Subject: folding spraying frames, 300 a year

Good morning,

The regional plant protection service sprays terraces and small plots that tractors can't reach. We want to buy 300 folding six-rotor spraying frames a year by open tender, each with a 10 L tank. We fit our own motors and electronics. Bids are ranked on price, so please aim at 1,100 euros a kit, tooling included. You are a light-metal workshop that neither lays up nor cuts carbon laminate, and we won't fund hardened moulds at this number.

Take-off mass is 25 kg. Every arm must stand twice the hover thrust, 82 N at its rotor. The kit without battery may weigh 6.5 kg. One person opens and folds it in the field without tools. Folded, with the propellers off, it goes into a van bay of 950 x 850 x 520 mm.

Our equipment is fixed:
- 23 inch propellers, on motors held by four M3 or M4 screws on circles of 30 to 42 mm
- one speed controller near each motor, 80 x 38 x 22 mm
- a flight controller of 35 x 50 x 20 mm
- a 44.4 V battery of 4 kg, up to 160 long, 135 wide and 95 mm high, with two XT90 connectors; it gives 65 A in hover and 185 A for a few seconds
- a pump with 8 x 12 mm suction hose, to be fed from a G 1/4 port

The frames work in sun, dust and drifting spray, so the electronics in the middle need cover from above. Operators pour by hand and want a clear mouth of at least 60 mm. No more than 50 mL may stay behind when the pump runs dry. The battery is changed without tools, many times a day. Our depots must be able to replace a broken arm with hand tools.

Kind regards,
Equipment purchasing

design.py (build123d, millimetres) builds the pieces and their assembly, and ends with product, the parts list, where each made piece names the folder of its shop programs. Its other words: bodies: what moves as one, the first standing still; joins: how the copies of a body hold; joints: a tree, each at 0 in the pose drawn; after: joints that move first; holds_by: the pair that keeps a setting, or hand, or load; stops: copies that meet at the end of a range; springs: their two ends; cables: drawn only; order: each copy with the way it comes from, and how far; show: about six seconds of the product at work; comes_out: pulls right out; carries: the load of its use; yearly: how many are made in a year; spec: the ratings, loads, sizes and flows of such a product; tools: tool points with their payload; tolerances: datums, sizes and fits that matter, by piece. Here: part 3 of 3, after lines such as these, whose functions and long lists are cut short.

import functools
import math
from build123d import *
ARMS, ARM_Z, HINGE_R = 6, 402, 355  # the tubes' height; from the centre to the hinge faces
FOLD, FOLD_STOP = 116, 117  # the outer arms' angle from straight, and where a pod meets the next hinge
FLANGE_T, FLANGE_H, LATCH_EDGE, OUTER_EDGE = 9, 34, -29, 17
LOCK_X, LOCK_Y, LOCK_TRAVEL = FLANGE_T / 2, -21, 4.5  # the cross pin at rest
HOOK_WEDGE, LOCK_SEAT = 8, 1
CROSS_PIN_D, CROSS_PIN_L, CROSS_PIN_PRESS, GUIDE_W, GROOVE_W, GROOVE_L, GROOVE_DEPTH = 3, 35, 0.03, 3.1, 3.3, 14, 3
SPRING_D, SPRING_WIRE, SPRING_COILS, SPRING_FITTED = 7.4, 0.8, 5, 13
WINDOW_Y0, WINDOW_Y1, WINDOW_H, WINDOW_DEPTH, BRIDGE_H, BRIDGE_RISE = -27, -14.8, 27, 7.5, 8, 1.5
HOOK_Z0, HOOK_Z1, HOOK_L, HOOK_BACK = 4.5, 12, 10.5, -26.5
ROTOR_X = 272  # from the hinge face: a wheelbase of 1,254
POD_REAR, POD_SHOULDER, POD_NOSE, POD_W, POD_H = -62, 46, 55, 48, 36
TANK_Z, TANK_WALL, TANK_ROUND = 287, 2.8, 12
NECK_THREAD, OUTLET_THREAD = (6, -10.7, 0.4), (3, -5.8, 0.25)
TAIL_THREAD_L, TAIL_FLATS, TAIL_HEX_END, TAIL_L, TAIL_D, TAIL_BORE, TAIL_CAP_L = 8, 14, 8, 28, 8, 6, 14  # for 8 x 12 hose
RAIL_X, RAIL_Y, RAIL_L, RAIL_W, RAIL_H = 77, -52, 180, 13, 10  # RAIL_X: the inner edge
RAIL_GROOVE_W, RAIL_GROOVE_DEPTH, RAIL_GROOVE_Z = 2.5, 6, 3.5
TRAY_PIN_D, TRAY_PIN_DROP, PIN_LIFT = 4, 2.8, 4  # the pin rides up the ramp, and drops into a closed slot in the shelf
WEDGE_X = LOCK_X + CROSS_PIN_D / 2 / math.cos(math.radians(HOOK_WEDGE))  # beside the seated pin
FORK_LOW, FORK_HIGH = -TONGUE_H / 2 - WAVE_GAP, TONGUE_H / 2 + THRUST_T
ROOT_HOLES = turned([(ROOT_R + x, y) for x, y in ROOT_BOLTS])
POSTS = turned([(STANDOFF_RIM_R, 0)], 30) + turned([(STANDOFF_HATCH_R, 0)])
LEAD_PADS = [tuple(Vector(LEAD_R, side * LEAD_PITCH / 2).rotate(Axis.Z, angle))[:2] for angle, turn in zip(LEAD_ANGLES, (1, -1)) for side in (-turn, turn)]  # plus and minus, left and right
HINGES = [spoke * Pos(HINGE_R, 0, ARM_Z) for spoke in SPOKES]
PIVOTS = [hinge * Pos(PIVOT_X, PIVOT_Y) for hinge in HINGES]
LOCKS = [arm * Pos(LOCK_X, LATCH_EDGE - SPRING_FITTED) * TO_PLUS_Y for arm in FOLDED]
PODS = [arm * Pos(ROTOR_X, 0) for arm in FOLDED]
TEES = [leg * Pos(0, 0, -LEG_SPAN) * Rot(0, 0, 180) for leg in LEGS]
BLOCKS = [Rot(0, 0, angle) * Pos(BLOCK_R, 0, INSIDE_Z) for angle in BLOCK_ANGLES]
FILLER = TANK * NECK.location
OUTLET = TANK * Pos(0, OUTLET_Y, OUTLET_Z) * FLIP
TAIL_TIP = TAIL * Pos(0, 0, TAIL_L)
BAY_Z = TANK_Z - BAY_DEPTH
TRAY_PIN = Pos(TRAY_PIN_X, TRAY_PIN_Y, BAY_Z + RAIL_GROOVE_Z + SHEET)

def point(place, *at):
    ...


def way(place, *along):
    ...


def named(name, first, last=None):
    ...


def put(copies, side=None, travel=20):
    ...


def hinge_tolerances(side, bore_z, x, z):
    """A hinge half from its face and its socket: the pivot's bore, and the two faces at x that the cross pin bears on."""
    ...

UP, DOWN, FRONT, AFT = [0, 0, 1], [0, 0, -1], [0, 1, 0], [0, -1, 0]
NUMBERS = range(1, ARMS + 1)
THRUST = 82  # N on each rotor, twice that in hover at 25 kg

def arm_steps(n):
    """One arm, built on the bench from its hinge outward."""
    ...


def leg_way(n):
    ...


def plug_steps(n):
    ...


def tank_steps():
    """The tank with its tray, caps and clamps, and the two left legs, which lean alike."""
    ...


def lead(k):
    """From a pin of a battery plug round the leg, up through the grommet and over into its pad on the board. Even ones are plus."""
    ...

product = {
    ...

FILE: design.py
    "joints": [
        # An arm straightens once the pod that lies at its hinge has swung clear. Its hooks' ramps then push the lock aside; only folding needs the thumb
        *[{"name": f"fold {n}", "type": "hinge", "on": "frame", "moves": f"arm {n}", "at": point(PIVOTS[n - 1]), "axis": UP, "range": [-FOLD, round(FOLD_STOP - FOLD, 1)],
           "after": {f"fold {(n - 2) % ARMS + 1}": -25, f"lock {n}": LOCK_TRAVEL}, "holds_by": [f"Wave washer-{n}", f"Outer hinge-{n}"]} for n in NUMBERS],
        *[{"name": f"lock {n}", "type": "slide", "on": f"arm {n}", "moves": f"plunger {n}", "at": point(LOCKS[n - 1]), "axis": way(LOCKS[n - 1], 0, 0, 1), "range": [0, LOCK_TRAVEL]} for n in NUMBERS],
        {"name": "filler", "type": "screw", "on": "frame", "moves": "filler cap", "at": point(FILLER), "axis": way(FILLER, 0, 0, 1), "pitch": NECK_THREAD[0], "range": [0, 1080], "comes_out": True},
        {"name": "outlet", "type": "screw", "on": "frame", "moves": "outlet cap", "at": point(OUTLET), "axis": DOWN, "pitch": OUTLET_THREAD[0], "range": [0, 1080], "comes_out": True},
        {"name": "tail cap", "type": "slide", "on": "frame", "moves": "tail cap", "at": point(TAIL_TIP), "axis": FRONT, "range": [0, TAIL_CAP_L + 6], "comes_out": True, "holds_by": ["Tail cap-1", "Hose tail-1"]},
        # Only drawing the tray needs the ring: going in, the ramp lifts the pin
        {"name": "tray pin", "type": "slide", "on": "tray", "moves": "tray pin", "at": point(TRAY_PIN), "axis": UP, "range": [0, PIN_LIFT]},
        {"name": "tray", "type": "slide", "on": "frame", "moves": "tray", "at": [0, RAIL_Y, BAY_Z + RAIL_GROOVE_Z], "axis": AFT, "range": [0, 170], "after": {"tray pin": PIN_LIFT}, "comes_out": True}],
    "stops": [stop for n in NUMBERS for stop in (
        {"joint": f"fold {n}", "at": -FOLD, "between": [f"Outer hinge-{n}", f"Inner hinge-{n}"]},
        {"joint": f"fold {n}", "at": round(FOLD_STOP - FOLD, 1), "between": [f"Pod-{n}", f"Inner hinge-{n % ARMS + 1}"]},
        {"joint": f"lock {n}", "at": 0, "between": [f"Cross pin-{n}", f"Outer hinge-{n}"]},
        {"joint": f"lock {n}", "at": LOCK_TRAVEL, "between": [f"Cross pin-{n}", f"Outer hinge-{n}"]})],
    "springs": [{"copy": f"Lock spring-{n}", "from": [f"plunger {n}", point(LOCKS[n - 1])], "to": [f"arm {n}", point(LOCKS[n - 1], 0, 0, SPRING_FITTED)]} for n in NUMBERS],
    # One rail: 44.4 V (50.4 full) from the buyer's 12-cell pack, 65 A in hover and 185 A for the seconds of twice the hover thrust.
    # Two XT90 plugs in parallel, each with a pair of 10 AWG leads soldered into the board, share it: 33 A each in hover, of 45 for good, and 93 A at the peak.
    # That is over their 90 A, so the frame is rated at 160 A in all: each of the buyer's six speed controllers is to be limited to 25 A, which leaves 10 A for the two small outputs.
    # The varnished board gives it to six XT60 sockets, up to 25 A to each arm's speed controller (31 A without that limit), and through 5 A fuses to two XT30 sockets for pump and flight controller.
    # The rotors' rail has no fuse yet: each arm's branch needs one, and each plug's plus lead a larger one. The kit has no cell, motor, sensor or switch; pulling the plugs cuts everything.
    "cables": [lead(k) for k in range(len(LEAD_PADS))],
    "order": [
        put("Lower plate-1"),
        put(named("Grommet", 1, 2) + named("Blind grommet", 1, 2), UP, 8),
        put(named("Leg socket", 1, 4), DOWN), put(named("Foot screw", 1, 16), UP, 12),
        put(named("Board spacer", 1, 4), UP), put("Power board-1", UP), put(named("Board screw", 1, 4), DOWN), put(named("Board post", 1, 4), UP),
        put("Controller plate-1", UP), put(named("Controller screw", 1, 4), UP, 12),
        *[step for n in NUMBERS for step in (
            {"group": f"arm {n}", "steps": arm_steps(n)}, put(f"@arm {n}", UP, 60), put(named("Root screw", 4 * n - 3, 4 * n), DOWN, 12))],
        put(named("Standoff", 1, len(POSTS)), UP, 40), put(named("Lower screw", 1, len(POSTS)), DOWN, 12),
        put(named("Side wall", 1, ARMS), UP, 40), put("Upper plate-1", UP),
        put(named("Upper screw", 1, len(POSTS)) + named("Root screw", len(ROOT_HOLES) + 1, 2 * len(ROOT_HOLES)), UP, 12),
        {"group": "tank", "steps": tank_steps()}, put("@tank", leg_way(3), 40),
        plug_steps(2), put("@plug 2", AFT, 40),
        put(named("Leg", 1, 2), leg_way(1), 130), put("Holder screw-2", AFT, 18), put("Holder nut-2", FRONT, 6),
        put(named("Socket screw", 1, 2) + named("Clamp screw", 1, 2), FRONT, 14), put(named("Socket screw", 3, 4), AFT, 14),
        *[step for n in (1, 2) for step in (
            put(named("Skid tee", 2 * n - 1, 2 * n), leg_way(2 * n), 25), put(f"Skid-{n}", way(TEES[2 * n - 1], 0, 1, 0), 380),
            put([f"Tee screw-{4 * n - 3}", f"Tee screw-{4 * n - 1}"], way(TEES[2 * n - 1], -1, 0, 0), 14), put([f"Tee screw-{4 * n - 2}", f"Tee screw-{4 * n}"], way(TEES[2 * n - 1], 0, 0, 1), 14),
            put(f"Foam sleeve-{2 * n - 1}", FRONT, 155), put(f"Foam sleeve-{2 * n}", AFT, 155))],
        {"group": "canopy", "steps": [
            put("Canopy-1"), put(named("Notch trim", 1, ARMS), DOWN, 45), put(named("Canopy block", 1, len(BLOCKS)), DOWN, 20), put(named("Canopy insert", 1, len(BLOCKS)), DOWN, 8)]},
        put("@canopy", UP, 60), put(named("Canopy screw", 1, len(BLOCKS)), DOWN, 12)],
    "show": [
        {"move": {f"fold {n}": 18 - FOLD for n in NUMBERS}, "seconds": 1.8},
        {"move": {f"lock {n}": LOCK_TRAVEL for n in NUMBERS}, "seconds": 0.3},
        {"move": {f"fold {n}": -FOLD for n in NUMBERS}, "seconds": 0.6},
        {"move": {**{f"lock {n}": LOCK_SEAT for n in NUMBERS}, "tray pin": PIN_LIFT}, "seconds": 0.4},
        {"move": {"tray": 120, "filler": 1080}, "seconds": 1.4},
        {"move": {"tray": 0, "filler": 0}, "seconds": 1.4},
        {"move": {"tray pin": 0}, "seconds": 0.3}],
    "tolerances": {"Inner hinge": hinge_tolerances(-1, (FORK_HIGH + FLANGE_H / 2) / 2, WEDGE_X, (HOOK_Z0 + HOOK_Z1) / 2),
                   "Outer hinge": hinge_tolerances(1, 0, LOCK_X - GUIDE_W / 2, (FLANGE_H + WINDOW_H) / 4)},
    "tools": [{"on": "Tank-1", "at": [0, 0, TANK_Z - 90], "payload_kg": 10}],
    "carries": [{"on": ["Tank-1"], "newtons": 100}, {"on": ["Battery tray-1"], "newtons": 40}],
    "spec": {"grams": 5210, "size": [820, 700, 480], "volts": 44.4, "mates": [["Tank-1", "G1/4"]],
             # Twice the hover thrust: on the rotor's seat, for pod, tube and hinge; and, as the arms stand folded, with the straight arm's lever for the root and the plates
             "loads": [{"on": "Pod-1", "newtons": THRUST, "way": UP, "at": point(PODS[0], 0, 0, POD_H / 2)},
                       {"on": "Inner hinge-1", "newtons": THRUST, "way": UP, "at": point(HINGES[0], ROTOR_X, 0, 0)}],
             "flows": [{"of": "water", "bar": 0, "in": point(FILLER, 0, 0, -2), "out": point(TAIL_TIP, 0, 0, 4), "open": {"filler": 1080, "tail cap": TAIL_CAP_L + 6}, "shut": {"tail cap": 0}, "bore": TAIL_BORE}]},
}
